We sell packing-line equipment from a catalogue to small food and goods packers, who still stack cartons by hand. We want a floor-mounted, four-axis palletizing robot arm to go with the control cabinet we already sell.

1. It carries 15 kg, gripper included, at 1,530 mm from its vertical turning axis. When a carton is stopped short on its way down, the tool face must take 300 N straight down.
2. At 800 mm from that axis, the tool face works from 100 to 1,000 mm above the floor. The arm swings at least 150° to each side.
3. The three positioning axes reach at least 200°/s. The tool turns at 450°/s or more with a 600 x 400 mm carton.
4. The carton stays level within 0.5° everywhere, and the arm returns to a taught point within ±0.2 mm.
5. It bolts to our floor plates: four M16 anchors on a 270 mm square, and two 12 mm dowels, one 100 mm forward and 145 mm left of the turning axis, the other diagonally opposite.
6. Grippers fit ISO 9409-1-80-6-M8. Two 8 mm air lines and 16 signals must be available near the tool.
7. The cabinet has 200 V three-phase servo amplifiers and 24 V brake outputs. On power loss the arm stays where it is, and it restarts without homing.
8. Protection is IP56, because customers hose down their lines.
9. The arm weighs no more than 180 kg, so that our installers' hoist can place it.
10. We expect to sell 400 a year. The arm without its cabinet should cost us no more than 8,000 euros to make.

# The design

**What full reach costs the shoulder**

I split the 1,530 mm into 185 from the turning axis to the shoulder, a 610 lower arm, a 615 forearm and 120 from the wrist pivot to the tool axis. If the wrist is kept level by a linkage, it only translates, so at full reach the payload loads the shoulder drive with 15 x 9.81 x 1.225 = 180 N m. I estimate the arm's own weight at another 300. That makes about 480 N m, held continuously.

The shoulder gets a 2 kW servo and a 119:1 cycloidal reducer. The motor could give 6.4 x 119 x 0.78 = 594 N m, but the reducer is rated at 500, with 1,030 at peak. The spare 20 N m equals 1.7 kg at the wrist, which settles several things below.

The first is how to keep the carton level. A driven wrist pivot needs a motor, reducer and brake of perhaps 5 kg out there, which loads the shoulder with 60 N m, more than rods and a crank would. It also adds an amplifier and a fourth large reducer to the cost. Passive rods do the job with steel and bearings, so I use two parallelograms.

The elbow motor could sit at the shoulder and work through a push rod. That saves the shoulder about 50 N m. But the brief's working points need the elbow from 36° inside square to 90° outside it, 126° in all, so the rod comes within 27° of dead centre at both ends. On a 150 mm lever, 600 N m of peak torque then means 600 / (0.15 x 0.45) = 8.9 kN in the rod. I put the drive on the elbow axis and accept its weight. It has a 1 kW servo and a 107.66:1 reducer, rated at 245 N m against an estimated 208 held.

The turning axis carries about 80 kg m² at full reach, by my mass estimate. Its 1,000 N m peak reaches 235°/s in about 0.3 s. For the tool, a 600 x 400 mm carton of 15 kg has 0.65 kg m². Reaching 550°/s in 0.2 s takes 31 N m, and a 400 W servo on a 50:1 strain-wave unit gives 48.

The arms hang on their reducers by friction. Nine M10 screws at 38 kN on an 88 mm circle hold 9 x 38 x 0.15 x 44 = 2,250 N m at the shoulder. Nine M8 on 68 mm hold 1,100 N m at the elbow. Both are about twice the peak. The heads bear on steel, because 38 kN under an M10 head is about 360 MPa, too much for cast aluminium. One dowel in a radial slot only clocks each joint, so it doesn't fight the pilot.

**Keeping the carton level**

A post on the turret, the rear rod, a bell crank on the elbow axis and the lower arm form the first parallelogram. The crank, the upper rod, a horn on the wrist and the forearm form the second. The crank's front pin stands 196 forward and 120 above the elbow. The upper rod's lever is therefore 120 mm with the forearm level, but only 120 cos 22° - 196 sin 22° = 38 mm with it 22° up. At 31.5° it is zero. I limit the forearm to 22° up in the controller. At 28° a dog on its tip meets a ledge in the wrist and carries the load before the linkage can fold.

The rod works hardest at 22°. The 300 N load and about 70 N of wrist give 370 x 120 / 38 = 1.2 kN. With 15 kg at full acceleration I estimate 1.83 kN, still to be tested. The rear rod's lever is 241 mm with the lower arm upright and about 100 at both ends of its travel.

The lowest point in the brief brings the forearm 90° below level, so I relieve the wrist's fork for 100°.

Each rod has a fine thread at one end and a coarse one at the other, so a turn changes its length by 1 mm and the flange can be levelled in place. The four rod ends share one pin design and one bearing size. The crank's hub bearings stand back to back, because the upper rod pulls 55 mm to one side of them.

**Twelve lines through a turning column**

A motor on the turning axis would force the harness round the outside through 340°. I use a hollow cycloidal reducer instead, with the motor 84 mm behind the axis and a 28:84 gear pair. The gears stand ahead of the 32.54:1 reducer for the sake of accuracy. Their 0.2 mm of play at 63 mm radius becomes 0.15 mm at the tool; behind the reducer it would be 4.9 mm.

A fixed steel tube of 41 mm bore keeps grease off the 33 mm bundle. The ±170° of twist spreads over 600 mm of free harness, under the deck and up the tube, about 285° a metre, so I buy torsion cables rated for 360. Beyond the turret the lines run in two conduit loops. The elbow loop is 725 mm long and needs 686 at the tightest elbow angle.

**Castings, plates and putting it together**

Base and turret are ductile iron, cored and sand cast. Their weight doesn't load the shoulder or the elbow. Both arms, the crank and the wrist are A356 aluminium; iron is 2.6 times as heavy, and the shoulder has 20 N m to spare. At 400 a year and this cost I choose sand cores over die-casting tools for the large pieces. The lower arm has 10 mm walls, the outer one thickened to 16 at its windows. The crank, with its slender chords, and the rod eyes, with their shaped necks, are investment cast, which leaves 1 mm to machine off instead of 2.5. Pins and shafts are turned from 42CrMo4 and ground. The two motor covers are moulded ABS, and cover plates and brackets are laser-cut steel.

Reducers, servos, bearings, seals and connectors are bought. The J1 reducer's main bearings also carry the overturning moment, about 1.3 kN m at the shoulder's peak (1,030 N m, and some 1.2 kN pressing down 185 mm ahead of the axis), so that rating is a condition of purchase. At full acceleration the rods add up to 1.83 x 38 = 70 N m, which makes about 1,320, more than the 1,300 I ask for, so the moment must be worked out again from weighed parts and the rating raised to suit before I order.

Assembly runs upward: base, turning drive with turret, shoulder reducer, lower arm, shoulder motor, forearm, wrist, then post and rods. The crank goes on last, the flange is levelled and the harness drawn in. For service, the tool motor lifts out with its adapter after four screws. The encoder battery comes out on its own hatch, and J1's grease drains to the rear plate.

**Against the brief**

The model below still lacks the buffered stops, extra room before the rear rod and locking pins that I call for here. All of them hold up its release.

- Payload and reach: 1,530 mm met. The shoulder holds about 480 of 500 N m on estimated masses, so this must be confirmed by weighing. It is the tightest margin among the drives.
- 300 N downward: needs about 670 N m at the shoulder and 300 at the elbow, inside the peaks of 1,030 and 600 but above the continuous ratings. Brakes and bearings are to be tested.
- Working height and swing: met. At 100 mm the forearm hangs 90° below level, of 100° allowed; at 1,000 mm the lower arm leans 11° back, of 45°. The swing is ±170° against 150°.
- Speed: 235°/s and 550°/s, with every motor below its 5,000 rpm limit. That is above their rated 3,000 rpm, so the speed under full load is to be tested.
- Level: to be tested. I estimate 0.22° from castings and rods at the worst place, and bearing give comes on top.
- Repeatability: to be tested. The J1 gears alone can use 0.15 mm. The reducers' lost motion comes on top, and has to be added up from their data sheets.
- Floor plate, tool face, air and signals: met, with 18 mm holes on the 270 mm square, 12 mm reamed holes at 100 and 145 mm, six M8 on 80 mm, two 8 mm unions and a 16-pin socket; air and signals end on the forearm, just under 400 mm from the tool axis.
- Supply, holding and restart: 200 V servos with 24 V brakes and battery-backed absolute encoders; supply and restart are met, holding rests on estimated masses. The brakes must hold twice their static load. That load is 480 / 119 = 4 N m at the shoulder's motor and 208 / 107.66 = 1.9 at the elbow's, so I buy these two with brakes of 8 and 4 N m. The shoulder's falls just short of twice, which would be 8.07, so it needs a stronger brake unless weighing shows 476 N m or less. The other two axes stand upright and hold no weight.
- IP56: to be tested. The elbow and wrist motors stand bare in the spray, and at IP65 they and the rear connectors would be one step short on water. I buy both motors and all outside connectors to IP66, which may cost more: that gives 6 where 5 is asked on dust, and 6 where 6 is asked on water. The covers and shaft seals are still to be tested under a water jet.
- Mass: met, 155 kg of the 180 allowed.
- Cost: not costed. Quotes for 400 a year have to be summed against the 8,000 euros before release. The passive linkage, sand castings and shared pivot parts serve it.

Safe end stops are missed, so some limits can't stay as they are. The shoulder's end stops are metal on metal without buffers. They need buffers worked out for the loaded arm at 235°/s. These can take their travel from the 45° backward, of which the brief's working points use about 11°, but full reach uses all 90° forward, so there the arm needs more room before it meets the rear rod. The turning axis stops bare too, lug on block, just past 170°; its buffers can use the 20° beyond the brief's 150°. The elbow's own limits are in the controller only. It needs buffered stops between forearm and lower arm, and another at the wrist for the forearm's limit of 100° below level. A brake may be released only with the arm slung. Each arm comes with a release box, which has a 24 V battery, a hold-to-run button for each brake and a hood that fits the arm's power plug. It is a separate piece, which the model leaves out. The cabinet's cable must come off first, so no drive can start meanwhile. Safe motor changes are missed too: the shoulder and elbow need locking pins for when a motor comes out with its brake. At the shoulder the rims of turret and arm overlap by only 3.5 mm, and at the elbow by 6.5, so the castings need bosses for the pins, worked out for the 480 and 208 N m held there.

design.py (build123d, millimetres) builds the pieces and their assembly, and ends with product, the parts list, where each made piece names the folder of its shop programs. Part 1 of 5:

FILE: design.py
import math
from functools import cache
from typing import NamedTuple

from build123d import *

X, Y, Z = Vector(1, 0, 0), Vector(0, 1, 0), Vector(0, 0, 1)
ORIGIN = Vector(0, 0, 0)
CUT, COMMON = Mode.SUBTRACT, Mode.INTERSECT

# ---------------------------------------------------------------- shop standards
DRAFT = 1                # degrees, on castings and mouldings
STOCK = 2.5              # machining stock on sand castings
PLAY = 0.04              # comes off the diameter of every spigot
LEAD = 0.8               # lead-in chamfer of seats
SHEET, BEND_R = 2.5, 2.5
MARK_W, MARK_DEPTH = 4, 1.5
DOWEL_FLOAT, DOWEL_PLAY = 1, 0.02  # a clocking dowel's room in its slot: each way along the radius, and across it
PITCH = {3: 0.5, 4: 0.7, 5: 0.8, 6: 1, 8: 1.25, 10: 1.5, 12: 1.75}
CLEAR = {3: 3.4, 4: 4.5, 5: 5.5, 6: 6.6, 8: 9, 10: 11}
HEAD = {3: (5.5, 2.5), 4: (7, 3), 5: (8.5, 4), 6: (10, 5), 8: (13, 6), 10: (16, 8)}  # ISO 4762: head, key
SUNK = 2.24              # ISO 10642: head diameter over thread diameter
POINT = 0.182            # length of a 140 degree drill point over its diameter


class Holes(NamedTuple):
    """A pattern of like holes: spots lie on the face, way points out of the metal."""
    name: str
    spots: list
    way: Vector
    d: float
    depth: float
    kind: str = "drill"   # drill, ream or tap
    through: bool = True
    bore: tuple = None    # counterbore or spot face: diameter, depth
    sink: float = 0       # countersink diameter
    pitch: float = 0
    above: float = 0      # metal that stands over the face before drilling

    @property
    def core(self):
        return round(self.d - self.pitch + 0.001, 1) if self.kind == "tap" else self.d

    @property
    def drilled(self):
        return self.depth + (0 if self.through else 2 * self.pitch + 2 * (self.kind == "ream"))


class Seat(NamedTuple):
    """A faced and stepped bore: steps are (diameter, depth); those in fits are finished and have a lead-in."""
    name: str
    at: Vector
    way: Vector
    faced: float
    steps: tuple = ()
    fits: tuple = ()
    above: float = STOCK


class Mark(NamedTuple):
    """A milled slot, whose floor runs from start, in the air, to end. A 4 mm blade enters both zero marks of an axis at its zero."""
    start: Vector
    end: Vector
    way: Vector
    depth: float
    wide: float = MARK_W
    name: str = "zero mark"


def tapped(name, spots, way, d, depth, through=False, pitch=0, **more):
    return Holes(name, spots, way, d, depth, "tap", through, pitch=pitch or PITCH[d], **more)


def dowelled(name, spots, way, d, length):
    """Blind reamed holes for one half of a dowel."""
    return Holes(name, spots, way, d, length / 2 + 0.5, "ream", False)


def slotted(centre, spot, way, d, length):
    """The radial slot for the free half of a dowel that only clocks a piece, which its pilot centres."""
    floor, out = spot - way * (length / 2 + 0.5), (spot - centre).normalized() * DOWEL_FLOAT
    return Mark(floor - out, floor + out, way, length / 2 + 0.5, d + DOWEL_PLAY, "dowel slot")


def ring(centre, way, circle, count, start=0):
    """Points on a pitch circle square to an axis; angles count from +x toward +y, or toward +z on a level axis."""
    up = Z if abs(way.Y) > 0.5 else Y
    return [Vector(centre) + (X * math.cos(a) + up * math.sin(a)) * (circle / 2)
            for a in (math.radians(start + 360 * k / count) for k in range(count))]


def leaning(angle, r):
    """The point (x, z) of a side view that lies r from the axis, leaning forward from upright by angle."""
    return r * math.sin(math.radians(angle)), r * math.cos(math.radians(angle))


def facing(at, way):
    """The plane at a point whose normal is way."""
    return Plane(Vector(at), x_dir=Y if abs(way.X) > 0.9 else (X - way * way.X).normalized(), z_dir=way)


# ---------------------------------------------------------------- axes and linkage
SHOULDER = Vector(185, 0, 428)
LOWER_ARM, FOREARM, WRIST_OFFSET, FLANGE_DROP = 610, 615, 120, 68.5
ELBOW = SHOULDER + Z * LOWER_ARM
WRIST = ELBOW + X * FOREARM
REAR_PIN, FRONT_PIN = Vector(-241, 0, 97), Vector(196, 0, 120)  # from the elbow; the post and the horn repeat them
REAR_ROD_Y, UPPER_ROD_Y = -152.5, -100
J2_RANGE, FOREARM_RANGE = (-45, 90), (-100, 22)  # the forearm's is taken from level
# A dog on the lower arm's skirt meets the turret's lugs at these angles, before the arm can reach the post or the rear rod
J2_STOPS, DOG_FRONT, DOG_R, DOG_Y, STOP_CUTTER = (-46.5, 91), -72.5, 106, -70, 8
# A dog on the forearm's tip meets a ledge in the wrist at this angle, 3.5 degrees short of the upper rod's dead centre. It carries
# the wrist and its load from there on, and the linkage stays elastic even if J3 is driven on
WRIST_CATCH, CATCH_FLANK, CATCH_R, CATCH_W = 28, 105, (43, 46.5), 40

# ---------------------------------------------------------------- passive pivots
EYE_D, EYE_W, SHANK_D, COLLAR_D, COLLAR_AF, COLLAR_FROM, EYE_REACH = 60, 30, 28, 35, 30, 63, 75
ROD_D, ROD_BORE, ROD_PITCH, ROD_SHORT, ROD_THREAD = 20, 12, 1.5, 42, 48
ROD_BEARING, HUB_BEARING = (20, 37, 9), (30, 55, 13)  # 7904 and 7006: back to back in the crank's hub, face to face elsewhere
ROD_SEAL, HUB_SEAL, WRIST_SEAL, TUBE_SEAL = (25, 32, 4), (35, 47, 7), (35, 55, 8), (45, 62, 7)
EYE_SHOULDER = -10       # from the eye's middle
EYE_CAP_T, EYE_CAP_CIRCLE, GREASE_PORT_CIRCLE = 3, 52, 30
PIN_FLANGE_D, PIN_FLANGE_T, PIN_FACE, PIN_SPIGOT_D, PIN_CIRCLE, PIN_BOSS_T, PIN_BOSS_D = 54, 6, 22, 18, 36, 10, 56
PIN_SPIGOT_L = 8
EYE_LIP, HUB_LIP = (28, 0.8), (41, 2)  # bore and thickness of the lips that the seals are pressed against
ROD_RETAINER, HUB_RETAINER = (24.5, 4, 6), (37, 5, 8)  # diameter, thickness, screw
ROD_COARSE = 2.5         # pitch at each rod's other end: one turn of the rod sets its length by 1 mm
END_GAP = 0.3            # journals end short of their bearings, so that the retainers clamp
HUB_D, HUB_CAP_T, HUB_CAP_CIRCLE, HUB_CAP_SPIGOT = 80, 4.5, 70, 6
HUB_INNER, HUB_OUTER, HUB_SHOULDER, SPACER_L = -128, -179, -137.5, 9
SPACER_GROOVE, SPACER_HOLE, NIPPLE_BORE = (4, 2), 3, 2.2  # the grease's way from the nipple to both hub bearings
AXLE_SEAT, AXLE_FLANGE_D, AXLE_FLANGE_T = -116, 88, 10
AXLE_SUNK, AXLE_POCKET_D = 8, 50  # the axle's flange runs on into the arm, as the steel plate under J3's output screws
EAR_INNER, EAR_OUTER = 45, 74
TIP_HALF, SHAFT_COLLAR_D = 42, 46  # the wrist shaft's collar and sleeve clamp the forearm's tip
SHIM, EYE_SHIM = (45, 54.8, 0.5), (32, 36.8, 0.5)  # picked in steps of 0.02: the wrist's preload, the others only clamp
WRIST_SHOULDER = EAR_OUTER - HUB_CAP_SPIGOT - SHIM[2] - HUB_BEARING[2]


# ---------------------------------------------------------------- drives
class Servo(NamedTuple):
    frame: float
    corner: float   # diameter over the flange's corners
    spigot: float
    circle: float
    screw: float
    shaft: float
    reach: float    # shaft length from the flange
    stator: float   # lengths of the three sections
    brake: float
    encoder: float
    cap: float      # diameter of the encoder cap
    key: tuple      # DIN 6885: width, length


class Cycloid(NamedTuple):
    """A solid two-stage cycloidal reducer; z runs from the case's seat toward the output."""
    flange: float
    spigot: float
    circle: float
    screw: float
    screws: int
    thick: float
    back: float
    front: float
    length: float
    output: float
    output_circle: float
    output_screw: float
    dowel: tuple    # ISO 2338: diameter, length; one dowel clocks the arm, the pilot centres it and friction carries the torque
    outlet: tuple   # the grease way through the carrier: circle, count, angle
    ratio: float


J1_SERVO = Servo(110, 146, 95, 130, 8, 19, 45, 74, 27, 24, 76, (6, 25))
J2_SERVO = Servo(130, 164, 110, 145, 8, 22, 45, 82, 28, 28, 92, (6, 25))
J3_SERVO = Servo(110, 146, 95, 130, 8, 19, 45, 78, 33, 12, 98, (6, 25))
J4_SERVO = Servo(60, 82, 50, 70, 5, 14, 30, 60, 28, 21, 0, (5, 14))
SERVO_FLANGE, SERVO_SPIGOT, SHAFT_COLLAR = 12, 5, 8
# The output screws are class 12.9 and their heads bear on steel. At 38 and 24 kN each and a friction of 0.15, J2's joint carries
# 2250 N m and J3's 1100 N m, about twice their drives' peak
J2_CYCLOID = Cycloid(170, 146, 158, 6, 16, 22, 18, 38, 44, 128, 88, 10, (8, 20), (88, 1, 220), 119)
J3_CYCLOID = Cycloid(133, 113, 123, 5, 16, 20, 16, 34, 40, 94, 68, 8, (6, 16), (50, 1, 180), 107.66)
J2_SEAT, J3_SEAT, OUTPUT_SCREWS, OUTPUT_DOWEL_AT, OUTPUT_WEB, INPUT_STEM = -14, -28, 9, 60, 22, 31
J2_GRIP, J2_OUTPUT_RING = 38, (108, 3)  # J2's screws pass through its carrier into the arm, inside this O-ring
GREASE_WAY, OUTLET_Y, PORT_RING, PORT_RING_SEAT = 6, -78, (8, 2), 1.5
J2_MOTOR_Y, J3_MOTOR_Y, J2_COVER_TWIST = 46, 47, -5
J2_TWIST = -27           # turns the motor's sockets toward the cable way
POWER_PLUG = (27, 17, 40)  # J1's and J2's keyed plug for four 4 mm2 cores and the brake pair: width, height, length
# J1: a hollow cycloidal reducer of the RV-50C class; heights above the floor
J1_FLANGE_D, J1_SPIGOT_D, J1_CASE_CIRCLE, J1_CARRIER_D, J1_CARRIER_CIRCLE, J1_BORE, J1_RATIO = 222, 182, 208, 159, 130, 66, 32.54
J1_FOOT, J1_CASE_FOOT, J1_FLANGE_Z, J1_SEAT, J1_TOP = 74, 82, 106, 128, 146
SUN_BEARING, SUN_LOW, SUN_HIGH = (55, 72, 9), 112, 178  # 6811
SUN_SPRING, SUN_SPRING_GAP = (65, 71.5, 0.5), 2.5  # both outer rings slide in H7 seats, and this wave spring takes up the stack
J1_SEAL, TRACK_FOOT, TRACK_TOP = (260, 290, 16), 148, 183  # between the drum and the turret
WEAR_SLEEVE, SLEEVE_SEAT_D = (255.2, J1_SEAL[0], 20), 255  # that seal's ground track, set in retaining compound and renewable
CARRIER_RING, OUTER_RING, FACE_GROOVE = (102, 3), (148, 3), (4, 2.3)  # seal the carrier's foot inside and outside its screws
CASE_SEAL, CASE_SEAL_TOP = (J1_SPIGOT_D, 215, 15), 96  # runs on the reducer's case, and keeps its grease out of the drum
MODULE, PINION_TEETH, GEAR_TEETH, BACKLASH = 1.5, 28, 84, 0.1
GEAR_Z, GEAR_W, GEAR_BORE, GEAR_CIRCLE, PINION_W, PINION_HUB_D = 158, 18, 60, 74, 22, 32
J1_MOTOR = Vector(-MODULE * (PINION_TEETH + GEAR_TEETH) / 2, 0, 202)
PINION_L = J1_SERVO.reach - SHAFT_COLLAR + END_GAP
TUBE_BORE, TUBE_TOP, TUBE_FLANGE_D, TUBE_FLANGE_T, TUBE_CIRCLE, TUBE_PILOT = 41, 209, 96, 6, 80, 14
TUBE_SHOULDER, TUBE_TRACK = (62, 108), (186, 202)  # the shoulder fills the carrier's bore, where grease would stand; the seal's track is hard
MOUTH_SEAT, MOUTH_FLANGE, MOUTH_R = (58, 12), (67, 2), 13  # the bell-mouth bush in the tube's foot
DRAIN_SPOT, DRAIN_THREAD, ELBOW_RISE, ELBOW_REACH = (-78, 50), 8, 12, 18  # under the reducer, the lowest point of J1's grease
# J4: a size 25 strain-wave unit; heights from the wrist pivot
WAVE_D, WAVE_SEAT, WAVE_RING_T, WAVE_SPIGOT_D, WAVE_CIRCLE, WAVE_FACE, WAVE_RATIO = 110, -24, 19, 86, 102, -51.5, 50
WAVE_POCKET, WELL_FLOOR = 9, -7
ADAPTER_D, ADAPTER_T, ADAPTER_SPIGOT, ADAPTER_CIRCLE = 108, 6, 8, 99  # motor, adapter and wave generator lift out as one
J4_MOTOR_Z = WELL_FLOOR + ADAPTER_T
TOOL_CIRCLE, TOOL_RECESS, TOOL_DOWEL = 80, (50, 6), 8  # ISO 9409-1-80-6-M8
FLANGE_T, FLANGE_CIRCLE, FLANGE_PILOT = FLANGE_DROP + WAVE_FACE, 38, (20, 3)
FLANGE_SCREWS, FLANGE_DOWEL, FLANGE_DOWEL_CIRCLE = 8, (5, 12), 60

# ---------------------------------------------------------------- base
FOOT, FOOT_T, FOOT_R, ANCHORS, ANCHOR_PAD, BASE_PARTING = 320, 23, 18, 270, 25, 20
DOWEL_AT, LIFT_AT, EARTH_AT, SPOT_FACE = (100, 145), (100, 165), (-165, -149), 1.6
DRUM_D, DRUM_H, BASE_WALL, DECK_LOW, DECK_HIGH, DECK_SEAT, DECK_BOSS_D = 302, 182, 8, 58, 70, 78, 230
FLOOR_D, FLOOR_OPENING, FLOOR_CIRCLE, FLOOR_SEAT = 282, 250, 270, 13  # the bottom cover
TRUNK_CLAMP = Plane((-86, -7, DECK_LOW), x_dir=X.rotate(Axis.Z, 25), z_dir=-Z)
LARGE_CLAMP_D, LARGE_CLAMP_SPAN, SLIDE_FILM = 38, 58, (244, 0.5)  # the harness's loop lies on the film
BONDS_AT, LUG_T, LUG_L, LUG_RISE, WASHER_T = [(-62, -59), (-36, -78)], 0.8, 16, 3, 0.6  # each earth lead has a screw of its own on bare metal
BOX_X, BOX_LOW, BOX_HIGH, BOX_MOUTH = -274, 16, 156, (280, 100)
BOX_MIDDLE = (BOX_LOW + BOX_HIGH) / 2
BOX_STOCK = 4.5
BOX_SIDE = [(BOX_X - BOX_STOCK, FOOT / 2), (-206, FOOT / 2, 50), (-158, 108, 45), (-112, 108, 45), (-70, 128)]
STOP_BLOCK, STOP_TOP = [(-184, -12, 4), (-146, -12, 4), (-146, 12, 4), (-184, 12, 4)], 177
RATING_AT, RATING_SIZE = Vector(-240, -99, BOX_HIGH), (58, 90, 1)
GASKET_T, REBATE, REBATE_W, GASKET_PLAY = 1.5, 1.2, 5, 0.3  # flat gaskets lie in rebates inside the screws, squeezed 20%
SIDE_FOAM_T, SIDE_REBATE_DEPTH = 3, 2  # the thin side plate has only four screws, so its gasket is foam, squeezed 33%
PANEL_T, PANEL_SIZE, SIDE_PLATE_T = 5, (314, 136), 3
PANEL = Plane((BOX_X, 0, BOX_MIDDLE), x_dir=Y, z_dir=-X)  # its own y points down
PANEL_SCREWS = [(u, v) for u in (-149, -50, 17, 149) for v in (-60, 60)] + [(-149, 0), (149, 0)]
PLUG_AT, PLUG_CUT, PLUG_SCREWS = [(55, 0), (112, 0)], (35, 62), (32, 83)  # size 10B bulkhead housings
USER_AT, AIR_AT, USER_THREAD, AIR_THREAD = (-57, 22), [(-96, 22), (-124, 22)], 22, 16
USER_FLATS, AIR_FLATS, UNION_NOSE, FITTING_NUT_T, CLINCH_HOLE = 27, 19, (15, 16), 4, 6.4
BOARD_AT, BOARD_SIZE, BOARD_HOLES, STAND_OFF, CELL_AT, CELL = (-92, -22), (70, 40, 1.6), (62, 32), 10, (-4, -12), (26, 50)
CELL_PAD, CELL_GAP, DRAIN_AT = (40, 14, 3), 2, (-4, 39)  # the cell lies level, and its clamp squeezes the pad by a third
HATCH, HATCH_WINDOW, HATCH_SCREWS = (72, 78, 5), (56, 62, 8), (62, 68)  # the cell comes out with this hatch

# ---------------------------------------------------------------- turret
TURRET_LOW, TURRET_FLOOR, TURRET_WALL, TURRET_RING_D = 184, 195, 9, 244
HOUSING_D, NECK_FACE = 186, -44
# height, rear, front, half width on -y and +y, fullness at the rear and the front, slant
BOWL = [(TURRET_LOW, -152, 152, 151, 151, 2, 2, 0), (204, -162, 164, 151, 151, 2, 2, 0), (232, -172, 187, 151, 151, 2, 2.15, 0),
        (277, -177, 222, 151, 151, 2, 2.55, 0),
        (342, -177, 258, 151, 151, 2, 3.3, 0), (390, -177, 274, 151, 151, 2, 3.8, 0), (428, -177, 277.5, 151, 151, 2, 4, 0)]
TOP_SLANT = 7.5
SPINE = [(203, -215, 330, 168, 168, 2.6, 2.6, 0), (209, -212, 325, 142, 155, 2.6, 2.6, 0), (218, -208, 315, 124, 142, 2.6, 2.6, 0),
         (236, -198, 300, 115, 127, 2.6, 2.5, 1),
         (268, -186, 270, 112, 116, 2.6, 2.3, 4), (300, -175, 235, 109, 109, 2.6, 2.1, TOP_SLANT),
         (328, -160, 215, 94, 94, 2.6, 2.1, TOP_SLANT), (356, -130, 200, 70, 70, 2.6, 2.1, TOP_SLANT)]
TOP = Plane((0, 0, 300), x_dir=X.rotate(Axis.Y, -TOP_SLANT), z_dir=Z.rotate(Axis.Y, -TOP_SLANT))  # the motor cover's seat
BULKHEAD = 88
COVER_LEDGE, ROOM_ROOF = 10, 345  # the motor room runs up to this roof behind the bulkhead, and cores out both shoulders
COVER_BOSS_W, COVER_BOSS_H = 10, 15  # ledge and screw bosses are little thicker than the wall that feeds them
ARM_RELIEF = [(223, 170), (340, 170), (340, 420), (60, 420), (60, 360), (119, 360, 10)]
NECK_SIDE = [(BULKHEAD - 8, 170), (320, 170), (320, 430), (SHOULDER.X - HOUSING_D / 2 + 1, 430)]
NECK_FRONT = [(NECK_FACE + 0.5, 440), (NECK_FACE + 0.5, 238, 8), (-175, 238), (-175, 170), (175, 170), (175, 190), (82, 258, 150),
              (J2_MOTOR_Y - 0.5, 345, 170), (J2_MOTOR_Y - 0.5, 440)]
SIDE_BOX = [(-129, 195, 14), (40, 195, 16), (-7, 296, 8), (-129, 280, 8)]
SIDE_ROOM = [(-117, 207, 20), (20, 207, 16), (-9, 270, 12), (-117, 270, 16)]
SIDE_FACE, SIDE_SCREWS, CONDUIT_AT = -162, [(-120, 204), (25, 204), (-15, 286), (-121, 273)], (-46, 246)
CONDUIT_D, BOSS_PILOT_D = 30, 37  # the sleeves are 27 inside; the boss is bored for them
BUSH_D, BUSH_WEB, BUSH_END = 33, 2, 8  # the sealing insert in the boss
TAB_T, TAB_CLAMP = 6, 24
TAB_OUTLINE = [(-31, 0), (-20, 0), (-20, 5, 2), (20, 5, 2), (20, 0), (31, 0), (31, 34, 3), (-31, 34, 3)]
J1_LUG = [(157, 168, 2), (181, 168, 3), (181, 240), (157, 240)]
ZERO_TAB = [(-179, TURRET_LOW, 2), (-140, TURRET_LOW), (-140, 230), (-166, 230), (-167, 204, 9), (-179, 204, 2)]
LUG_HALF, LUG_BLEND = 12, 13
REAR_LUG, FRONT_LUG, RELIEF_BLEND = Vector(107, -40, 361), Vector(172, -40, 274), 10
TOP_LUG_Y, TOP_LUG_ARC = (-56.5, -28), 18  # J2's forward stop, behind the arm
LEAD_BRACKET = Plane((62, -30, TURRET_FLOOR + 4), x_dir=Y, z_dir=Z)  # holds the J1 and J2 leads
SIDE_PADS, SIDE_PAD_Y, SIDE_PAD_Z = (60, -36), 160, (204, 264)
TOP_EYE = Vector(98, 0, 487)
POST_POCKET = [(-120, -190), (-26, -190), (-26, -112.5, 10), (-120, -112.5, 10)]
POST_SEAT, POST_FOOT, POST_FOOT_T = 293, (-108, -32, -158, -116), 11
POST_LANDS, POST_LAND_DEPTH = [(-70, -30), (2, 45)], 2
POST_SCREWS = [(x, y) for x in (-99, -41) for y in (-150, -137)]
POST_DOWELS, POST_DOWEL = [(-92, -125.5), (-56, -125.5)], (5, 16)
COVER_WALL, COVER_FOOT = 3, 3
COVER_BLEND = COVER_WALL / 2  # rounds the corners between the covers' walls
FOAM_T, FOAM_GAP, COLLAR_HOLE = 4, 2.7, 7.5  # the covers stand on collars, so that their foam is squeezed 32%
FOAM_BACK = 0.5  # the foam stands back from the rims that carry the covers' gates
J1_COVER = [(-6, -175, 235, 108, 108, 2.6, 2.1, 0), (0, -174, 233, 107, 107, 2.6, 2.1, 0), (15, -168, 224, 99, 99, 2.55, 2.1, 0),
            (32, -151, 204, 85, 85, 2.5, 2.1, -1),
            (43, -129, 178, 68, 68, 2.4, 2.1, -2), (49, -102, 150, 48, 48, 2.3, 2.1, -2.6), (52, -68, 120, 24, 24, 2.2, 2.1, -3)]
J1_GASKET_HALVES = ([(BULKHEAD - 1 - FOAM_BACK, 100, 3), (37, 107, 403), (-69, 107, 259), (-137, 83, 86), (-174, 40, 81)],
                    [(58, 76, 5), (20, 85, 200), (-60, 85, 230), (-126, 66, 70), (-152, 31, 50)])  # edge and window
J1_COVER_SCREWS = [(x, s * y) for x, y in ((66, 90), (-32, 97), (-128, 75)) for s in (-1, 1)]
J2_COVER_D, J2_COVER_L, J2_COVER_R, J2_COVER_CIRCLE, GROOVE_W = 184, 145, 35, 168, 13
J2_GASKET_QUARTER = [(-5, 76, 4), (5, 76, 4), (11, 87.5, 3), (28, 88, 40), (45, 88, 40), (62, 88, 40), (79, 87.5, 3)]  # angle, radius, fillet
J2_CABLE_AT = ring(SHOULDER + Y * J2_MOTOR_Y, Y, 153, 1, 270 + J2_TWIST)[0]
J2_CABLE_PLANE = Plane(J2_CABLE_AT, x_dir=-X.rotate(Axis.Y, -J2_TWIST), z_dir=Y)  # its own y points to the axis
J2_SLOT, J2_SLOT_WALL, J2_LINER = (38, 20), 5, 1.5  # the power plug passes this slot; a slit liner goes in after it
J2_CABLE_WAY = [(11.5, -34, 6), (11.5, -J2_SLOT_WALL), (-10, -J2_SLOT_WALL), (-22, -13), (-62, -13), (-62, -48), (-22, -48), (-6, -34)]

# ---------------------------------------------------------------- lower arm; z from the shoulder
ARM_WALL, ARM_EDGE, ARM_PARTING = 10, (10, 6), -87
WINDOW_LIP = 16          # the outer wall thickens to this at the windows
ARM_HUB_D, ARM_HEAD_D, ARM_SKIRT_D, ARM_HUB_FACE, ARM_SKIRT_Y, ARM_HEAD_Y = 168, 150, 178, -98, -45.5, -59.5
ARM_FRONT = (90, [(124, 80), (254, 65), (383, 51), (513, 55)], 104)   # leaves the hub at, passes, meets the head at
ARM_REAR = (-82, [(124, -67), (254, -60), (383, -60), (513, -72)], -91)
# height, outer face, inner face, and the outer face's crown over CROWN_SPAN to each side
ARM = [(-100, ARM_HUB_FACE, -57, 0), (-10, ARM_HUB_FACE, -57, 0), (72, -108, -58, 1), (180, -141, -70, 5), (302, -156, -79, 7),
       (400, -153, -80, 7), (504, -133, -77, 4),
       (600, -114, -76, 0), (700, -114, -76, 0)]
CROWN_SPAN, ZERO_BOSS = 55, (493, 540)
LOW_WINDOW = [(-55, 0), (61, 0), (51, 160, 45), (-45, 160, 45)]
TOP_WINDOW = [(-54, 475, 44), (40, 475, 44), (53, 612), (-59, 612)]
ARM_ROOM = [(-53, 71, 18), (59, 71, 18), (92, 240), (92, 300), (45, 545, 18), (-56, 545, 18), (-92, 360), (-92, 240)]
ARM_PORT, ARM_PORT_D, ARM_PORT_BOSS = Vector(0, -66, 186), 48, 66  # the harness leaves here for the elbow loop
LOOP_BRACKET = Plane((-37, -73, 272), x_dir=-X.rotate(Axis.Y, -30), z_dir=Y)
LOOP_PATH, LOOP_W, LOOP_SCREWS, LOOP_CLAMP = [(-36, 0), (0, 0), (0, 44), (68, 44)], 30, [(-28, 0), (-12, 0)], 36
LOOP_PAD, ARM_BOND = (40, 52, 6, (-18, -9)), (-20, -26)
CAP_D, CAP_T = 75, 3
ARM_PADS, ARM_PAD_Y, STRAP_SPAN = [(-7, 451), (8, 191)], -150, 40
WINDOW_BRACKETS = [Plane((2, -79, 106), x_dir=X, z_dir=-Y), Plane((-6, -96, 510), x_dir=-X, z_dir=-Y)]
BRACKET_W, BRACKET_SPAN, BRACKET_CLAMP = 66, 50, 24
BRACKET_PATH = [(32, 0), (-11, 0), (-35, 20), (-48, 20)]
CLAMP_SPAN, CLAMP_T, CLAMP_W, CLAMP_D, SMALL_CLAMP_D, SMALL_CLAMP_SPAN = 46, 1.5, 14, CONDUIT_D, 15, 32
LARGE_LINER, CLAMP_LINER, SMALL_LINER = 32, 24.5, 12.5  # bores of the rubber liners, a little less than the bundles that they grip
LINED_CLAMPS, LINED_SMALL_CLAMPS = (1, 8, 9), (1, 2, 3)  # these hold bare lines that don't fill them

# ---------------------------------------------------------------- forearm, crank and wrist
FORE_WALL, FORE_EDGE, FORE_HALF, FORE_ROOT_D, FORE_TIP_D, FORE_RIM_Y = 6, 16, 45, 160, 80, -58
FORE_TOP = (90, [(140, 79.5), (269, 77), (382, 70), (512, 55)], 81)
FORE_BELLY = (-58, [(123, -26), (200, -12), (300, -8), (390, -9), (490, -19)], -101)
FORE_ROOM = (92, 560)
WEEP_D, WEEPS = 5, [(Vector(101, 0, -35), -25), (Vector(552, 0, -28.6), 11)]  # at the room's two low ends, with their lean
OVAL_AT, OVAL_SIZE, OVAL_R, OVAL_RING = (167, 33), (72, 50), 20, (-3, 6)
FORE_PADS, FORE_PAD_Z, FORE_PAD_SPAN = (36, 105), 91, 68
USER_PLATE = Plane((367, 47, 31), x_dir=X, z_dir=Y)  # its own y points down
USER_PLATE_W, USER_PLATE_SCREWS, USER_WINDOW = 62, [(u, v) for u in (-44, 38) for v in (-24, 24)], (78, 44)
USER_PLATE_PATH, USER_PLATE_CLAMPS = [(-51, 0), (54, 0), (86, 48), (146, 48)], (102, 134)
USER_SOCKET_AT, USER_AIR_AT, USER_SLOT = (-23, 0), [(4, -10.5), (4, 10.5)], (25.5, 26, 18)
LEAD_CLAMP = Plane((104, J3_MOTOR_Y, 30), x_dir=-Z, z_dir=Y)
ELBOW_PLATE = Plane((-22, 30, 83))
ELBOW_PLATE_OUTLINE = [(-56, 2, 5), (-18, 2, 3), (-18, -22, 5), (18, -22, 5), (18, 68, 5), (-56, 68, 5)]
ELBOW_PLATE_SCREWS, ELBOW_CLAMPS = [(-9, -12), (9, -12)], [(2, 35), (-44, 35)]
CRANK_T, CRANK_CHORD, CRANK_FACE, CRANK_TIP = 12, 10, -182, -137  # the last two: its outer face at the hub and at the front boss
CRANK_WEB = [(-236, 82), (-30, 4), (30, 10), (196, 100), (186, 134), (-20, 72, 800), (-236, 112)]
CRANK_WINDOWS = [[(-190, 82, 10), (-14, 74, 4), (-14, 14, 4)], [(14, 72, 4), (172, 102, 9), (14, 20, 4)]]
CRANK_BEND = (16, 164)   # the front arm slants inward between these
CRANK_LIP = 5            # its rims stand out, so that it is a channel
REAR_BOSS_T, FRONT_BOSS_T, FRONT_FACE_D = 14, 19, 48  # thicker than the post's boss: the rods pull beside the web, and bend both necks
CRANK_THROAT = [(135, 117), (161, 126.5, 70), (183, 144), (196, 120)]  # the top chord's blend into the front boss
# In plan: the front arm's thick back
CRANK_NECK = [(16, -172), (128, -117, 80), (166, -121), (FRONT_PIN.X, -121), (FRONT_PIN.X, -126)]
CRANK_STRUT = [CRANK_NECK[0], (CRANK_BEND[0], -133), *CRANK_NECK[1:]]  # in plan: its lower chord, which takes the hub's whole width
REAR_NECK = [(-236, -188), (CRANK_BEND[0], CRANK_FACE), (-236, -176)]  # in plan: the rear arm thickens toward its sunk pin seat
WRIST_D, WELL_D, WRIST_TOP, FORK_GAP, HORN_TURN, HORN_BACK = 129, 116, 35, 48, -42, -59
# elliptical sections: height, middle (x, y), half width, half depth, and the turn of the width
HORN = [(WAVE_SEAT - STOCK, WRIST_OFFSET, 0, WRIST_D / 2, WRIST_D / 2, 48), (2, WRIST_OFFSET, 0, WRIST_D / 2, WRIST_D / 2, 48),
        (35, 125, -3, 67, 69, 48), (62, 143, -21, 59, 63, 46),
        (88, 169, -44, 47, 36, 39), (108, 187, -58, 37, 19, 27), (130, 196, -65, 22, 7, 12)]
HORN_RAMP = [(-60, WRIST_TOP), (120, WRIST_TOP, 50), (168, 112), (168, 160), (-60, 160)]
HORN_SCOOP = [(-160, WRIST_TOP), (36, WRIST_TOP, 80), (92, 140), (92, 160), (-160, 160)]
FORK_RELIEF, WELL_DRAIN = [(0, -10), (FORK_GAP - 1, -10), (FORK_GAP + 12, 50), (0, 50)], (12, 8)
WRIST_BRACKET = Plane((WRIST_OFFSET + 4, 66, 11), x_dir=-X, z_dir=Y)
WRIST_SIDE, EAR_BLEND, HOSE_AT = 63.5, 8, (62, 34)
WRIST_BRACKET_W, WRIST_BRACKET_SCREWS, WRIST_CLAMP = 48, [(0, -12), (0, 12)], 42
WRIST_BRACKET_PATH = [(-10, 0), (20, 0), (20, 29), (56, 29)]

# ---------------------------------------------------------------- lines of the harness
# Screened torsion cables with thin-walled ETFE cores and a brake pair: 4 x 4 mm2 (cores 3.3 across), 4 x 1.5 (2.1) and 4 x 0.75 (1.6)
HEAVY_D, POWER_D, LIGHT_D, USER_D, SIGNAL_D, AIR_D, EARTH_D = 13, 10, 8, 7, 5, 8, 4
# Diameter, place in the trunk, and place in the bundle beyond it: power and encoder of J1 to J4, user signals, two air lines, earth.
# The trunk is 33 across in the J1 tube's 41, and the arm's bundle 25 in its sleeves' 27
LINES = [(HEAVY_D, (-6.8, -6.8), (-6.6, 0)), (SIGNAL_D, (13.6, -2), (0, -7)),
         (HEAVY_D, (6.3, -7.4), (6.6, 0)), (SIGNAL_D, (-0.5, -13.5), (0, 7)),
         (POWER_D, (-1.6, 11.1), (7.1, -2.5)), (SIGNAL_D, (-9.3, 9.9), (-1.8, 9.9)),
         (LIGHT_D, (-12, 2.4), (-0.7, -8.5)), (SIGNAL_D, (9, 10.4), (-7, 7.1)),
         (USER_D, (-4.4, 3), (-8, -4.3)), (AIR_D, (3.4, 3.5), (4.9, 7)), (AIR_D, (11.5, 4.3), (-2.2, 1.7)),
         (EARTH_D, (0, -1.6), (-10.2, 1.6))]


# ---------------------------------------------------------------- modelling helpers
def slope(degrees):
    return math.tan(math.radians(degrees))


def outline(corners, inset=0):
    """The closed wire through corners (x, y) or (x, y, radius), moved inward by inset."""
    points = [Vector(c[0], c[1]) for c in corners]
    turning = math.copysign(1, sum(a.cross(b).Z for a, b in zip(points, points[1:] + points[:1])))
    ends = []
    for k, corner in enumerate(corners):
        u, v = (points[k] - points[k - 1]).normalized(), (points[(k + 1) % len(points)] - points[k]).normalized()
        turn = math.atan2(u.cross(v).Z, u.dot(v))
        at = points[k] + Z.cross(u + v) * (turning * inset / (1 + u.dot(v)))
        radius = max(corner[2] - inset * turning * math.copysign(1, turn), 0.5) if len(corner) > 2 else 0
        run = radius * math.tan(abs(turn) / 2)
        ends.append((at - u * run, u, at + v * run))
    edges = []
    for (start, way, end), (following, *_) in zip(ends, ends[1:] + ends[:1]):
        if (end - start).length > 1e-6:
            edges.append(Edge.make_tangent_arc(start, way, end))
        if (following - end).length > 1e-6:
            edges.append(Edge.make_line(end, following))
    return Wire(edges)


def sketch(corners, plane=Plane.XY, inset=0):
    return Face(plane * outline(corners, inset))


def oblong(width, height, radius, at=(0, 0)):
    return [(at[0] + u * width / 2, at[1] + v * height / 2, *([radius] if radius else [])) for u, v in ((-1, -1), (1, -1), (1, 1), (-1, 1))]


def grown(corners, by):
    """The corners of a convex outline, listed anticlockwise with their radii, moved outward."""
    points, out = [Vector(x, y) for x, y, _ in corners], []
    for k, (_, _, radius) in enumerate(corners):
        u, v = (points[k] - points[k - 1]).normalized(), (points[(k + 1) % len(points)] - points[k]).normalized()
        at = points[k] - Z.cross(u + v) * (by / (1 + u.dot(v)))
        out.append((round(at.X, 2), round(at.Y, 2), radius + by))
    return out


def half_section(corners):
    """A section (radius, z) to revolve about Z."""
    return sketch(corners, Plane.XZ)


def drafted(corners, plane, low, high, widest, draft=DRAFT, inset=0):
    """A prism from low to high along a plane's normal that has its outline at the level widest and leans in from there."""
    wire = corners if callable(corners) else lambda more: outline(corners, more)
    levels = sorted({low, high, min(max(widest, low), high)})
    return Solid.make_loft([plane.offset(h) * wire(inset + abs(h - widest) * slope(draft)) for h in levels], ruled=True)


def across(corners, y0, y1, widest=0, **more):
    """A drafted prism along y from a side view (x, z)."""
    return drafted(corners, Plane.XZ, -y1, -y0, -widest, **more)


def sideways(corners, reach=200):
    """A prism along y from a side view (x, z)."""
    return Solid.extrude(sketch(corners, Plane.XZ.offset(-reach)), -Y * 2 * reach)


def lengthwise(corners, reach=400, inset=0):
    """A prism along x from a front view (y, z)."""
    return Solid.extrude(sketch(corners, Plane.YZ.offset(-reach), inset), X * 2 * reach)


def spun(corners, at=ORIGIN, way=Z):
    """A solid of revolution (radius, height) about way."""
    return facing(at, way) * Solid.revolve(half_section(corners), 360, Axis.Z)


def barrel(at, way, d, low, high, draft=0):
    """A cylinder along way, d across at low and leaning in toward high."""
    return spun([(0, low), (d / 2, low), (d / 2 - abs(high - low) * slope(draft), high), (0, high)], at, way)


def block(x0, x1, y0, y1, z0, z1):
    return Solid.make_box(x1 - x0, y1 - y0, z1 - z0, Plane((x0, y0, z0)))


def egg(row, inset=0):
    """One section of a sculpted body: four superellipse quarters, which lean in from y = 0 by the draft."""
    height, rear, front, minus, plus, full_rear, full_front, slant = row
    edges, steps = [], 16
    for side, half in ((1, plus - inset), (-1, minus - inset)):
        points = []
        for k in range(steps + 1):
            c, s = math.cos(math.pi * k / steps), abs(math.sin(math.pi * k / steps))
            reach, full = (front - inset, full_front) if c > 0 else (-rear - inset, full_rear)
            size = (abs(c) ** full + s ** full) ** (-1 / full)
            points.append(Vector(c * size * (reach - s * size * half * slope(DRAFT) * (full > 2)), side * s * size * half))
        lean = [slope(DRAFT) * (full > 2) for full in (full_front, full_rear)]
        pace = half * math.pi / steps
        edges.append(Edge.make_spline(points, [Vector(-lean[0], side) * pace, Vector(-lean[1], -side) * pace],
                                      parameters=list(range(steps + 1)), scale=False))
    return Pos(0, 0, height) * Rot(0, -slant, 0) * Wire(edges)


def evened(rows, count):
    """Rows at even steps on curves that pass through the given ones and never overshoot them."""
    steps = [math.hypot(b[0] - a[0], max(abs(v - u) for u, v in zip(a[1:5], b[1:5]))) for a, b in zip(rows, rows[1:])]
    rates = [[(v - u) / h for u, v in zip(a, b)] for a, b, h in zip(rows, rows[1:], steps)]
    slopes = [rates[0], *([2 * p * q / (p + q) if p * q > 0 else 0 for p, q in zip(a, b)] for a, b in zip(rates, rates[1:])), rates[-1]]
    out = []
    for i in range(count):
        s, k = i * sum(steps) / (count - 1), 0
        while k < len(steps) - 1 and s > steps[k]:
            s, k = s - steps[k], k + 1
        t, h = s / steps[k], steps[k]
        out.append([round((1 + 2 * t) * (1 - t) ** 2 * a + t * (1 - t) ** 2 * h * p + t * t * (3 - 2 * t) * b + t * t * (t - 1) * h * q, 6)
                    for a, b, p, q in zip(rows[k], rows[k + 1], slopes[k], slopes[k + 1])])
    return out


def sculpted(rows, inset=0, count=12):
    return Solid.make_loft([egg(row, inset) for row in evened(rows, count)])


def link_outline(root_d, tip_d, length, upper, lower):
    """A link's side view along x, two hubs joined by fair curves, as a function of its inset."""
    def wire(inset):
        rim = lambda x, d, angle: Vector(x, 0) + X.rotate(Axis.Z, angle) * (d / 2 - inset)
        edges = []
        for side, (leaves, passes, meets) in ((1, upper), (-1, lower)):
            line = [rim(0, root_d, leaves), *(Vector(p) for p in passes), rim(length, tip_d, meets)]
            inner = [p - Z.cross((b - a).normalized()) * side * inset for a, p, b in zip(line, line[1:], line[2:])]
            edges.append(Edge.make_spline([line[0], *inner, line[-1]], [X.rotate(Axis.Z, angle - side * 90) for angle in (leaves, meets)]))
        tip = Edge.make_three_point_arc(*(rim(length, tip_d, a) for a in (upper[2], 0, lower[2])))
        root = Edge.make_three_point_arc(*(rim(0, root_d, a) for a in (lower[0], 180, upper[0])))
        return Wire([edges[0], tip, edges[1], root])
    return wire


def drill(*patterns):
    """Cuts hole patterns from the piece that is being built."""
    tools = []
    for holes in patterns:
        top, r, core = holes.above + 1, holes.d / 2, holes.core / 2
        if holes.bore:
            mouth = [(holes.bore[0] / 2, top), (holes.bore[0] / 2, -holes.bore[1]), (r, -holes.bore[1])]
        else:
            mouth = [(holes.sink / 2, top), (holes.sink / 2, 0), (r, r - holes.sink / 2)] if holes.sink else [(r, top)]
        if holes.through:
            foot = [(r, -holes.depth - 0.5), (0, -holes.depth - 0.5)]
        else:
            foot = [(r, -holes.depth), (core, -holes.depth)] * (core < r)
            foot += [(core, -holes.drilled), (0, -holes.drilled - POINT * holes.core)]
        tools += [spun([(0, top), *mouth, *foot], spot, holes.way) for spot in holes.spots]
    if tools:
        add(tools, mode=CUT)


def bore(*seats):
    """Faces and bores seats in the piece that is being built."""
    tools = []
    for seat in seats:
        top = seat.above + 0.5
        corners, level = [(0, top), (seat.faced / 2, top), (seat.faced / 2, 0)], 0
        for d, depth in seat.steps:
            corners += [(d / 2 + LEAD, -level), (d / 2, -level - LEAD)] if d in seat.fits else [(d / 2, -level)]
            corners.append((d / 2, -depth))
            level = depth
        tools.append(spun([*corners, (0, -level)], seat.at, seat.way))
    add(tools, mode=CUT)


def notch(*marks):
    """Mills slots into the piece that is being built."""
    for start, end, way, depth, wide, _ in marks:
        floor = Plane((start + end) / 2, x_dir=end - start, z_dir=way)
        extrude(sketch(oblong((end - start).length + wide, wide, wide / 2), floor), depth + STOCK + 1, dir=way, mode=CUT)


def sink_slots(*slots):
    """Mills closed slots with a lead-in into the piece that is being built."""
    notch(*slots)
    for start, end, way, depth, wide, _ in slots:
        mouth, flared = Plane((start + end) / 2 + way * depth, x_dir=end - start, z_dir=way), wide + 2 * LEAD
        add(drafted(oblong((end - start).length + flared, flared, flared / 2), mouth, -LEAD - 0.5, 0, 0, 45), mode=CUT)


def groove_circle(o_ring):
    """The middle of a face groove whose outer wall an O-ring lies against."""
    return o_ring[0] + 2 * o_ring[1] - FACE_GROOVE[0]


def face_groove(o_ring, at, way):
    return spun(oblong(FACE_GROOVE[0], 2 * FACE_GROOVE[1], 0, (groove_circle(o_ring) / 2, 0)), at, way)


def pair(at, span, upright=True):
    return [(at[0] + s * span / 2 * (not upright), at[1] + s * span / 2 * upright) for s in (-1, 1)]


def on(plane, spots, lift=0):
    return [plane.from_local_coords((u, v, lift)) for u, v in spots]


def folded(path, width):
    """The section, at one edge, of a strip of sheet bent along path (x, z), which is its underside."""
    points = [Vector(p) for p in path]
    ways = [(b - a).normalized() for a, b in zip(points, points[1:])]
    under, over = [path[0]], [tuple(points[0] + Z.cross(ways[0]) * math.copysign(SHEET, ways[0].X))[:2]]
    for p, u, v in zip(points[1:], ways, ways[1:]):
        inside = u.cross(v).Z * ways[0].X > 0
        q = p + Z.cross(u + v) * (math.copysign(SHEET, ways[0].X) / (1 + u.dot(v)))
        under.append((p.X, p.Y, BEND_R + SHEET * inside))
        over.append((q.X, q.Y, BEND_R + SHEET * (not inside)))
    last = points[-1] + Z.cross(ways[-1]) * math.copysign(SHEET, ways[0].X)
    return sketch([*under, path[-1], (last.X, last.Y), *over[::-1]], Plane.XZ.offset(-width / 2))


# ---------------------------------------------------------------- base
CORNERS = [(u, v) for u in (-1, 1) for v in (-1, 1)]
BASE_SEAT = Seat("J1 case seal and carrier seat", Z * CASE_SEAL_TOP, Z, DECK_BOSS_D + 4,
                 (CASE_SEAL[1:], (CASE_SEAL[1] - 8, CASE_SEAL_TOP - DECK_SEAT), (J1_CARRIER_D, CASE_SEAL_TOP - J1_FOOT),
                  (J1_BORE, CASE_SEAL_TOP + 1 - DECK_LOW)), (CASE_SEAL[1], J1_CARRIER_D, J1_BORE))
BASE_UNDERSIDE = Seat("screw face", Z * DECK_LOW, -Z, 226, ((J1_BORE, 3),), (J1_BORE,))
J1_SEAL_SEAT = Seat("J1 seal seat", Z * DRUM_H, Z, DRUM_D + 4, (J1_SEAL[1:],), (J1_SEAL[1],))
BASE_MARK = Mark(Vector(STOP_BLOCK[0][0] - MARK_W, 0, STOP_TOP - 3), Vector(-DRUM_D / 2 - 8, 0, STOP_TOP - 3), Z, 3)
BOND_THREADS = tapped("earth lead threads", [Vector(x, y, DECK_LOW) for x, y in BONDS_AT], -Z, 5, 10)

BASE_LEDGE = Seat("bottom cover seat", Z * FLOOR_SEAT, -Z, FLOOR_D + 3, ((FLOOR_OPENING + 2 * REBATE_W, REBATE),), above=FLOOR_SEAT + STOCK)
FLOOR_THREADS = tapped("bottom cover threads", ring(BASE_LEDGE.at, Z, FLOOR_CIRCLE, 8, 22.5), -Z, 4, 6.5)
TRUNK_THREADS = tapped("harness clamp threads", on(TRUNK_CLAMP, pair((0, 0), LARGE_CLAMP_SPAN)), -Z, 5, 7.5)
ANCHOR_HOLES = Holes("anchor holes", [Vector(u * ANCHORS / 2, v * ANCHORS / 2, ANCHOR_PAD) for u, v in CORNERS], Z, 18, ANCHOR_PAD,
                     bore=(34, SPOT_FACE))
LIFT_HOLES = tapped("lifting eye threads", [Vector(u * LIFT_AT[0], v * LIFT_AT[1], ANCHOR_PAD) for u, v in CORNERS], Z, 12, ANCHOR_PAD,
                    True, bore=(32, SPOT_FACE))
DOWEL_HOLES = Holes("dowel holes", [Vector(s * DOWEL_AT[0], s * DOWEL_AT[1], 0) for s in (-1, 1)], -Z, 12, ANCHOR_PAD, "ream")
EARTH_HOLE = tapped("earth thread", [Vector(*EARTH_AT, ANCHOR_PAD)], Z, 5, ANCHOR_PAD - BOX_LOW, True, bore=(12, SPOT_FACE))
CARRIER_HOLES = Holes("J1 carrier screw holes", ring(Z * DECK_LOW, Z, J1_CARRIER_CIRCLE, 9), -Z, CLEAR[10], DECK_SEAT - DECK_LOW + STOCK,
                      bore=(18, 7))
DRAIN_WAY = Holes("grease drain", [Vector(*DRAIN_SPOT, DECK_LOW)], -Z, GREASE_WAY, DECK_SEAT - DECK_LOW + STOCK)
DRAIN_PORT = tapped("drain elbow thread", DRAIN_WAY.spots, -Z, DRAIN_THREAD, 7, pitch=1)
TUBE_THREADS = tapped("cable tube threads", ring(Z * DECK_LOW, Z, TUBE_CIRCLE, 4, 45), -Z, 5, 11.5)
PANEL_THREADS = tapped("connector plate threads", on(PANEL, PANEL_SCREWS), -X, 5, 9)
PANEL_REBATE = grown(oblong(*BOX_MOUTH, 10), REBATE_W)
RATING_SCREWS = [(u * (RATING_SIZE[0] / 2 - 5), v * (RATING_SIZE[1] / 2 - 5)) for u, v in CORNERS]
RATING_THREADS = tapped("rating plate threads", on(Plane(RATING_AT), RATING_SCREWS), Z, 3, 5.8)
BOX_PLAN = [*BOX_SIDE, *((x, -y, *r) for x, y, *r in BOX_SIDE[::-1])]


@cache
def base_body():
    """The base as its pattern has it: foot, drum and rear box."""
    r, half = DRUM_D / 2, FOOT / 2
    flare = r + (DRUM_H - BASE_PARTING) * slope(DRAFT)
    with BuildPart() as box:
        add(drafted(BOX_PLAN, Plane.XY, BOX_LOW, BOX_HIGH, BASE_PARTING))
        fillet([e for e in box.edges().group_by(Axis.Z)[-1] if BOX_X + 3 < e.center().X < -72], 6)
    with BuildPart() as base:
        add(drafted(oblong(FOOT, FOOT, FOOT_R), Plane.XY, -STOCK, FOOT_T, BASE_PARTING))
        relief = [(-85, -4), (85, -4), (68, 10, 8), (-68, 10, 8)]
        add([lengthwise(relief), lengthwise(relief).rotate(Axis.Z, 90)], mode=CUT)
        add(drafted(oblong(100, FOOT - 1, 0, (-170, 0)), Plane.XY, BOX_LOW + 0.5, FOOT_T - 0.5, BASE_PARTING))
        add(spun([(0, BASE_PARTING), (flare + 5, BASE_PARTING), (flare + 5, FOOT_T - 0.2), (flare, FOOT_T - 0.2, 4.5), (r, DRUM_H + STOCK),
                  (0, DRUM_H + STOCK)]))
        add(box.part)
        for u, v in CORNERS:
            pad = [(u * x, v * y, radius) for x, y, radius in ((113, 113, 14), (half - 2, 113, 6), (half - 2, half - 2, FOOT_R - 2),
                                                               (113, half - 2, 6))]
            add(drafted(pad, Plane.XY, BASE_PARTING, ANCHOR_PAD, BASE_PARTING, 3))
            ear = [(u * (LIFT_AT[0] + x), v * y, *radius) for x, y, *radius in ((-17, 140), (17, 140), (15, 180, 14), (-15, 180, 14))]
            add(drafted(ear, Plane.XY, -STOCK, ANCHOR_PAD, BASE_PARTING))
        add(barrel((*EARTH_AT, 0), Z, 18, BASE_PARTING, ANCHOR_PAD, 3))
        add(drafted(STOP_BLOCK, Plane.XY, BOX_HIGH - 4, STOP_TOP, BOX_HIGH - 4, 2))
        boss, rim, cup, mouth = DECK_SEAT + STOCK, CASE_SEAL_TOP + STOCK, CASE_SEAL[1] / 2 - 5, J1_SEAL[1] / 2 - STOCK
        add(spun([(0, boss), (cup - 1, boss), (cup, rim), (DECK_BOSS_D / 2, rim), (DECK_BOSS_D / 2 + 1, DECK_HIGH, 3),
                  (mouth - 2, DECK_HIGH, 4), (mouth, DRUM_H + 4), (0, DRUM_H + 4)]), mode=CUT)
    return base.part


@cache
def base_room():
    """The cored room under the deck and in the rear box."""
    r = DRUM_D / 2 - BASE_WALL
    with BuildPart() as room:
        add(drafted(BOX_PLAN, Plane.XY, BOX_LOW + BASE_WALL, BOX_HIGH - BASE_WALL, BASE_PARTING, inset=BASE_WALL))
        add(block(BOX_X + 16, 0, -200, 200, 0, 200), mode=COMMON)
        add(barrel(ORIGIN, Z, DRUM_D + 2, 0, 200), mode=CUT)
        extrude(sketch(oblong(*BOX_MOUTH, 10), PANEL.offset(5.5)), -30, dir=-X)
        extrude(sketch(oblong(172, 34, 8, (0, 42)), Plane.YZ.offset(-165)), 52, dir=X)
        under, ledge, recess = DECK_LOW - STOCK, FLOOR_SEAT - STOCK, FLOOR_D / 2 - 1.5
        add(spun([(0, -4), (recess, -4), (recess, ledge), (FLOOR_OPENING / 2, ledge), (FLOOR_OPENING / 2, 22), (r + 1, 27),
                  (r + 1, DECK_LOW + 2, 5), (112, DECK_LOW + 2, 3), (110, under), (J1_BORE / 2 - 3, under),
                  (J1_BORE / 2 - 3, 90), (0, 90)]))
    return room.part


def make_base():
    with BuildPart() as base:
        add(base_body())
        add(base_room(), mode=CUT)
        add(block(BOX_X, 200, -200, 200, 0, DRUM_H), mode=COMMON)
        bore(BASE_SEAT, BASE_UNDERSIDE, BASE_LEDGE, J1_SEAL_SEAT)
        add([face_groove(o_ring, Z * J1_FOOT, Z) for o_ring in (CARRIER_RING, OUTER_RING)], mode=CUT)
        notch(BASE_MARK)
        extrude(sketch(PANEL_REBATE, PANEL), REBATE, dir=X, mode=CUT)
        drill(FLOOR_THREADS, TRUNK_THREADS, ANCHOR_HOLES, LIFT_HOLES, DOWEL_HOLES, EARTH_HOLE, CARRIER_HOLES, TUBE_THREADS, PANEL_THREADS,
              RATING_THREADS, BOND_THREADS, DRAIN_WAY, DRAIN_PORT)
    return base.part


# ---------------------------------------------------------------- turret
J1_CASE_SEAT = Seat("J1 case seat", Z * J1_SEAT, -Z, TURRET_RING_D + 8, ((J1_SPIGOT_D, J1_TOP + 1 - J1_SEAT),), (J1_SPIGOT_D,))
SUN_SEAT = Seat("centre gear bearing and tube seal", Z * SUN_HIGH, -Z, 90,
                ((SUN_BEARING[1], SUN_BEARING[2] + SUN_SPRING_GAP), (TUBE_SEAL[1], SUN_BEARING[2] + SUN_SPRING_GAP + TUBE_SEAL[2] + 1)),
                (SUN_BEARING[1], TUBE_SEAL[1]))
J1_MOTOR_SEAT = Seat("J1 motor seat", J1_MOTOR, Z, J1_SERVO.corner + 2, ((J1_SERVO.spigot, SERVO_SPIGOT + 1),), (J1_SERVO.spigot,))
J2_CASE_SEAT = Seat("J2 case seat", SHOULDER + Y * NECK_FACE, -Y, HOUSING_D + 1,
                    ((J2_CYCLOID.flange + 1, J2_SEAT - NECK_FACE), (J2_CYCLOID.spigot, J2_SEAT - NECK_FACE + J2_CYCLOID.back + 2)),
                    (J2_CYCLOID.spigot,), above=45)
J2_MOTOR_SEAT = Seat("J2 motor seat", SHOULDER + Y * J2_MOTOR_Y, Y, HOUSING_D + 1, ((J2_SERVO.spigot, 17),), (J2_SERVO.spigot,), above=4)
J1_CASE_THREADS = tapped("J1 case threads", ring(Z * J1_SEAT, Z, J1_CASE_CIRCLE, 8, 22.5), -Z, 8, 20)
J1_MOTOR_THREADS = tapped("J1 motor threads", ring(J1_MOTOR, Z, J1_SERVO.circle, 4, 45), Z, 8, 9.5)
J2_CASE_THREADS = tapped("J2 case threads", ring(SHOULDER + Y * J2_SEAT, Y, J2_CYCLOID.circle, J2_CYCLOID.screws), -Y, 6, 15)
J2_MOTOR_THREADS = tapped("J2 motor threads", ring(J2_MOTOR_SEAT.at, Y, J2_SERVO.circle, 4, 45 + J2_TWIST), Y, 8, 15)
J2_COVER_THREADS = tapped("J2 cover threads", ring(J2_MOTOR_SEAT.at, Y, J2_COVER_CIRCLE, 4, J2_COVER_TWIST), Y, 4, 10.5)
J2_CABLE_SLOT = Mark(*on(J2_CABLE_PLANE, pair((0, 0), J2_SLOT[0] - J2_SLOT[1], False), -J2_SLOT_WALL - 1), Y, J2_SLOT_WALL + 1, J2_SLOT[1],
                     "J2 cable slot")
J1_COVER_THREADS = tapped("J1 cover threads", on(TOP, J1_COVER_SCREWS), TOP.z_dir, 4, 10.5)
SIDE_THREADS = tapped("side plate threads", [Vector(x, SIDE_FACE, z) for x, z in SIDE_SCREWS], -Y, 4, 10.5)
PAD_THREADS = tapped("equipment pad threads", [Vector(x, SIDE_PAD_Y, z) for x in SIDE_PADS for z in SIDE_PAD_Z], Y, 8, 10)
POST_THREADS = tapped("post threads", [Vector(x, y, POST_SEAT) for x, y in POST_SCREWS], Z, 6, 13)
POST_SEAT_DOWELS = dowelled("post dowel holes", [Vector(x, y, POST_SEAT) for x, y in POST_DOWELS], Z, *POST_DOWEL)
SIDE_REBATE, SIDE_PLANE = grown(SIDE_ROOM, REBATE_W), Plane.XZ.offset(-SIDE_FACE)
TOP_EYE_THREAD = tapped("lifting eye thread", [TOP_EYE + Z * STOCK], Z, 12, 26, bore=(32, STOCK), above=6)
LEAD_BRACKET_THREADS = tapped("lead bracket threads", on(LEAD_BRACKET, LOOP_SCREWS), Z, 5, 9)
TAB_MARK = Mark(*(Vector(ZERO_TAB[0][0] + x, 0, TURRET_LOW + 10) for x in (-MARK_W, MARK_W / 2)), -Z, 10)
HOUSING_MARK = Mark(*(SHOULDER + Vector(0, NECK_FACE + 10, HOUSING_D / 2 + z) for z in (MARK_W, -1)), -Y, 10)
J1_GREASE = tapped("J1 grease inlet and vent", [Vector(20, s * 62, TURRET_FLOOR + 4) for s in (-1, 1)], Z, 10, 19, True, 1)
J2_GREASE = tapped("J2 grease inlet", [SHOULDER + Vector(0, 18, HOUSING_D / 2)], Z, 10, 38, True, 1)
TOP_LUG_AT = DOG_FRONT + J2_STOPS[1]
TOP_LUG = [leaning(TOP_LUG_AT + turn, r) for turn, r in ((-1, 88), (-1, DOG_R), (TOP_LUG_ARC / 2, DOG_R), (TOP_LUG_ARC, 88))]


def stop_face(axis, angle, side, inner, floor, way, depth):
    """The milled flank of a stop, on a radius from inner outward; the cutter passes before it (side 1) or behind it (-1)."""
    ends = (axis + Vector(side * STOP_CUTTER / 2, floor, r).rotate(Axis.Y, angle) for r in (DOG_R + STOP_CUTTER, inner + STOP_CUTTER / 2))
    return Mark(*ends, way, depth, STOP_CUTTER, "stop face")


TOP_LUG_FACE = stop_face(SHOULDER, TOP_LUG_AT, -1, 86, NECK_FACE, -Y, NECK_FACE - TOP_LUG_Y[0])


def stop_lug(at, way, out, flare=0):
    """A half-round lug on the shoulder's -y side, facing way; the rear one is J2's backward stop."""
    return drafted([(0, -14), (-out, -14, 13), (-out, 14, 13), (0, 14)], Plane(at, x_dir=Y, z_dir=way), -22, 0, 0, -flare)


def relief_blend():
    """Runs the slanted flank of the arm's relief out into the neck's face."""
    foot, head = (Vector(x, NECK_FACE + 0.5, z) for x, z, *_ in (ARM_RELIEF[0], ARM_RELIEF[-1]))
    way, r = (head - foot).normalized(), RELIEF_BLEND
    section = sketch([(-4, -4), (r + 2, -4), (r + 2, -0.3), (0, 0, r), (-0.5, r + 2), (-4, r + 2)], Plane(foot + way * 78, Y.cross(way), -way))
    return Solid.extrude(section, way * ((head - foot).length - 88))


def lug_blend():
    """Runs the J1 lug's flanks out into the bowl."""
    sections, half = [], LUG_HALF + LUG_BLEND - 1
    for height, _, front, *_ in BOWL[:3]:
        root, tip = front - 2.5, front + LUG_BLEND - 2
        flanks = [Edge.make_tangent_arc((tip, s * (LUG_HALF - 1.5)), Vector(-1, s * 0.1), (root, s * half)) for s in (-1, 1)]
        back = [(root, half), (root - 4, half), (root - 4, -half), (root, -half)]
        sections.append(Pos(0, 0, height) * Wire([flanks[0], Edge.make_line(flanks[0] @ 0, flanks[1] @ 0), flanks[1],
                                                  *(Edge.make_line(a, b) for a, b in zip(back, back[1:]))]))
    return Solid.make_loft(sections) & block(0, J1_LUG[1][0] - 1, -half, half, 0, 300)
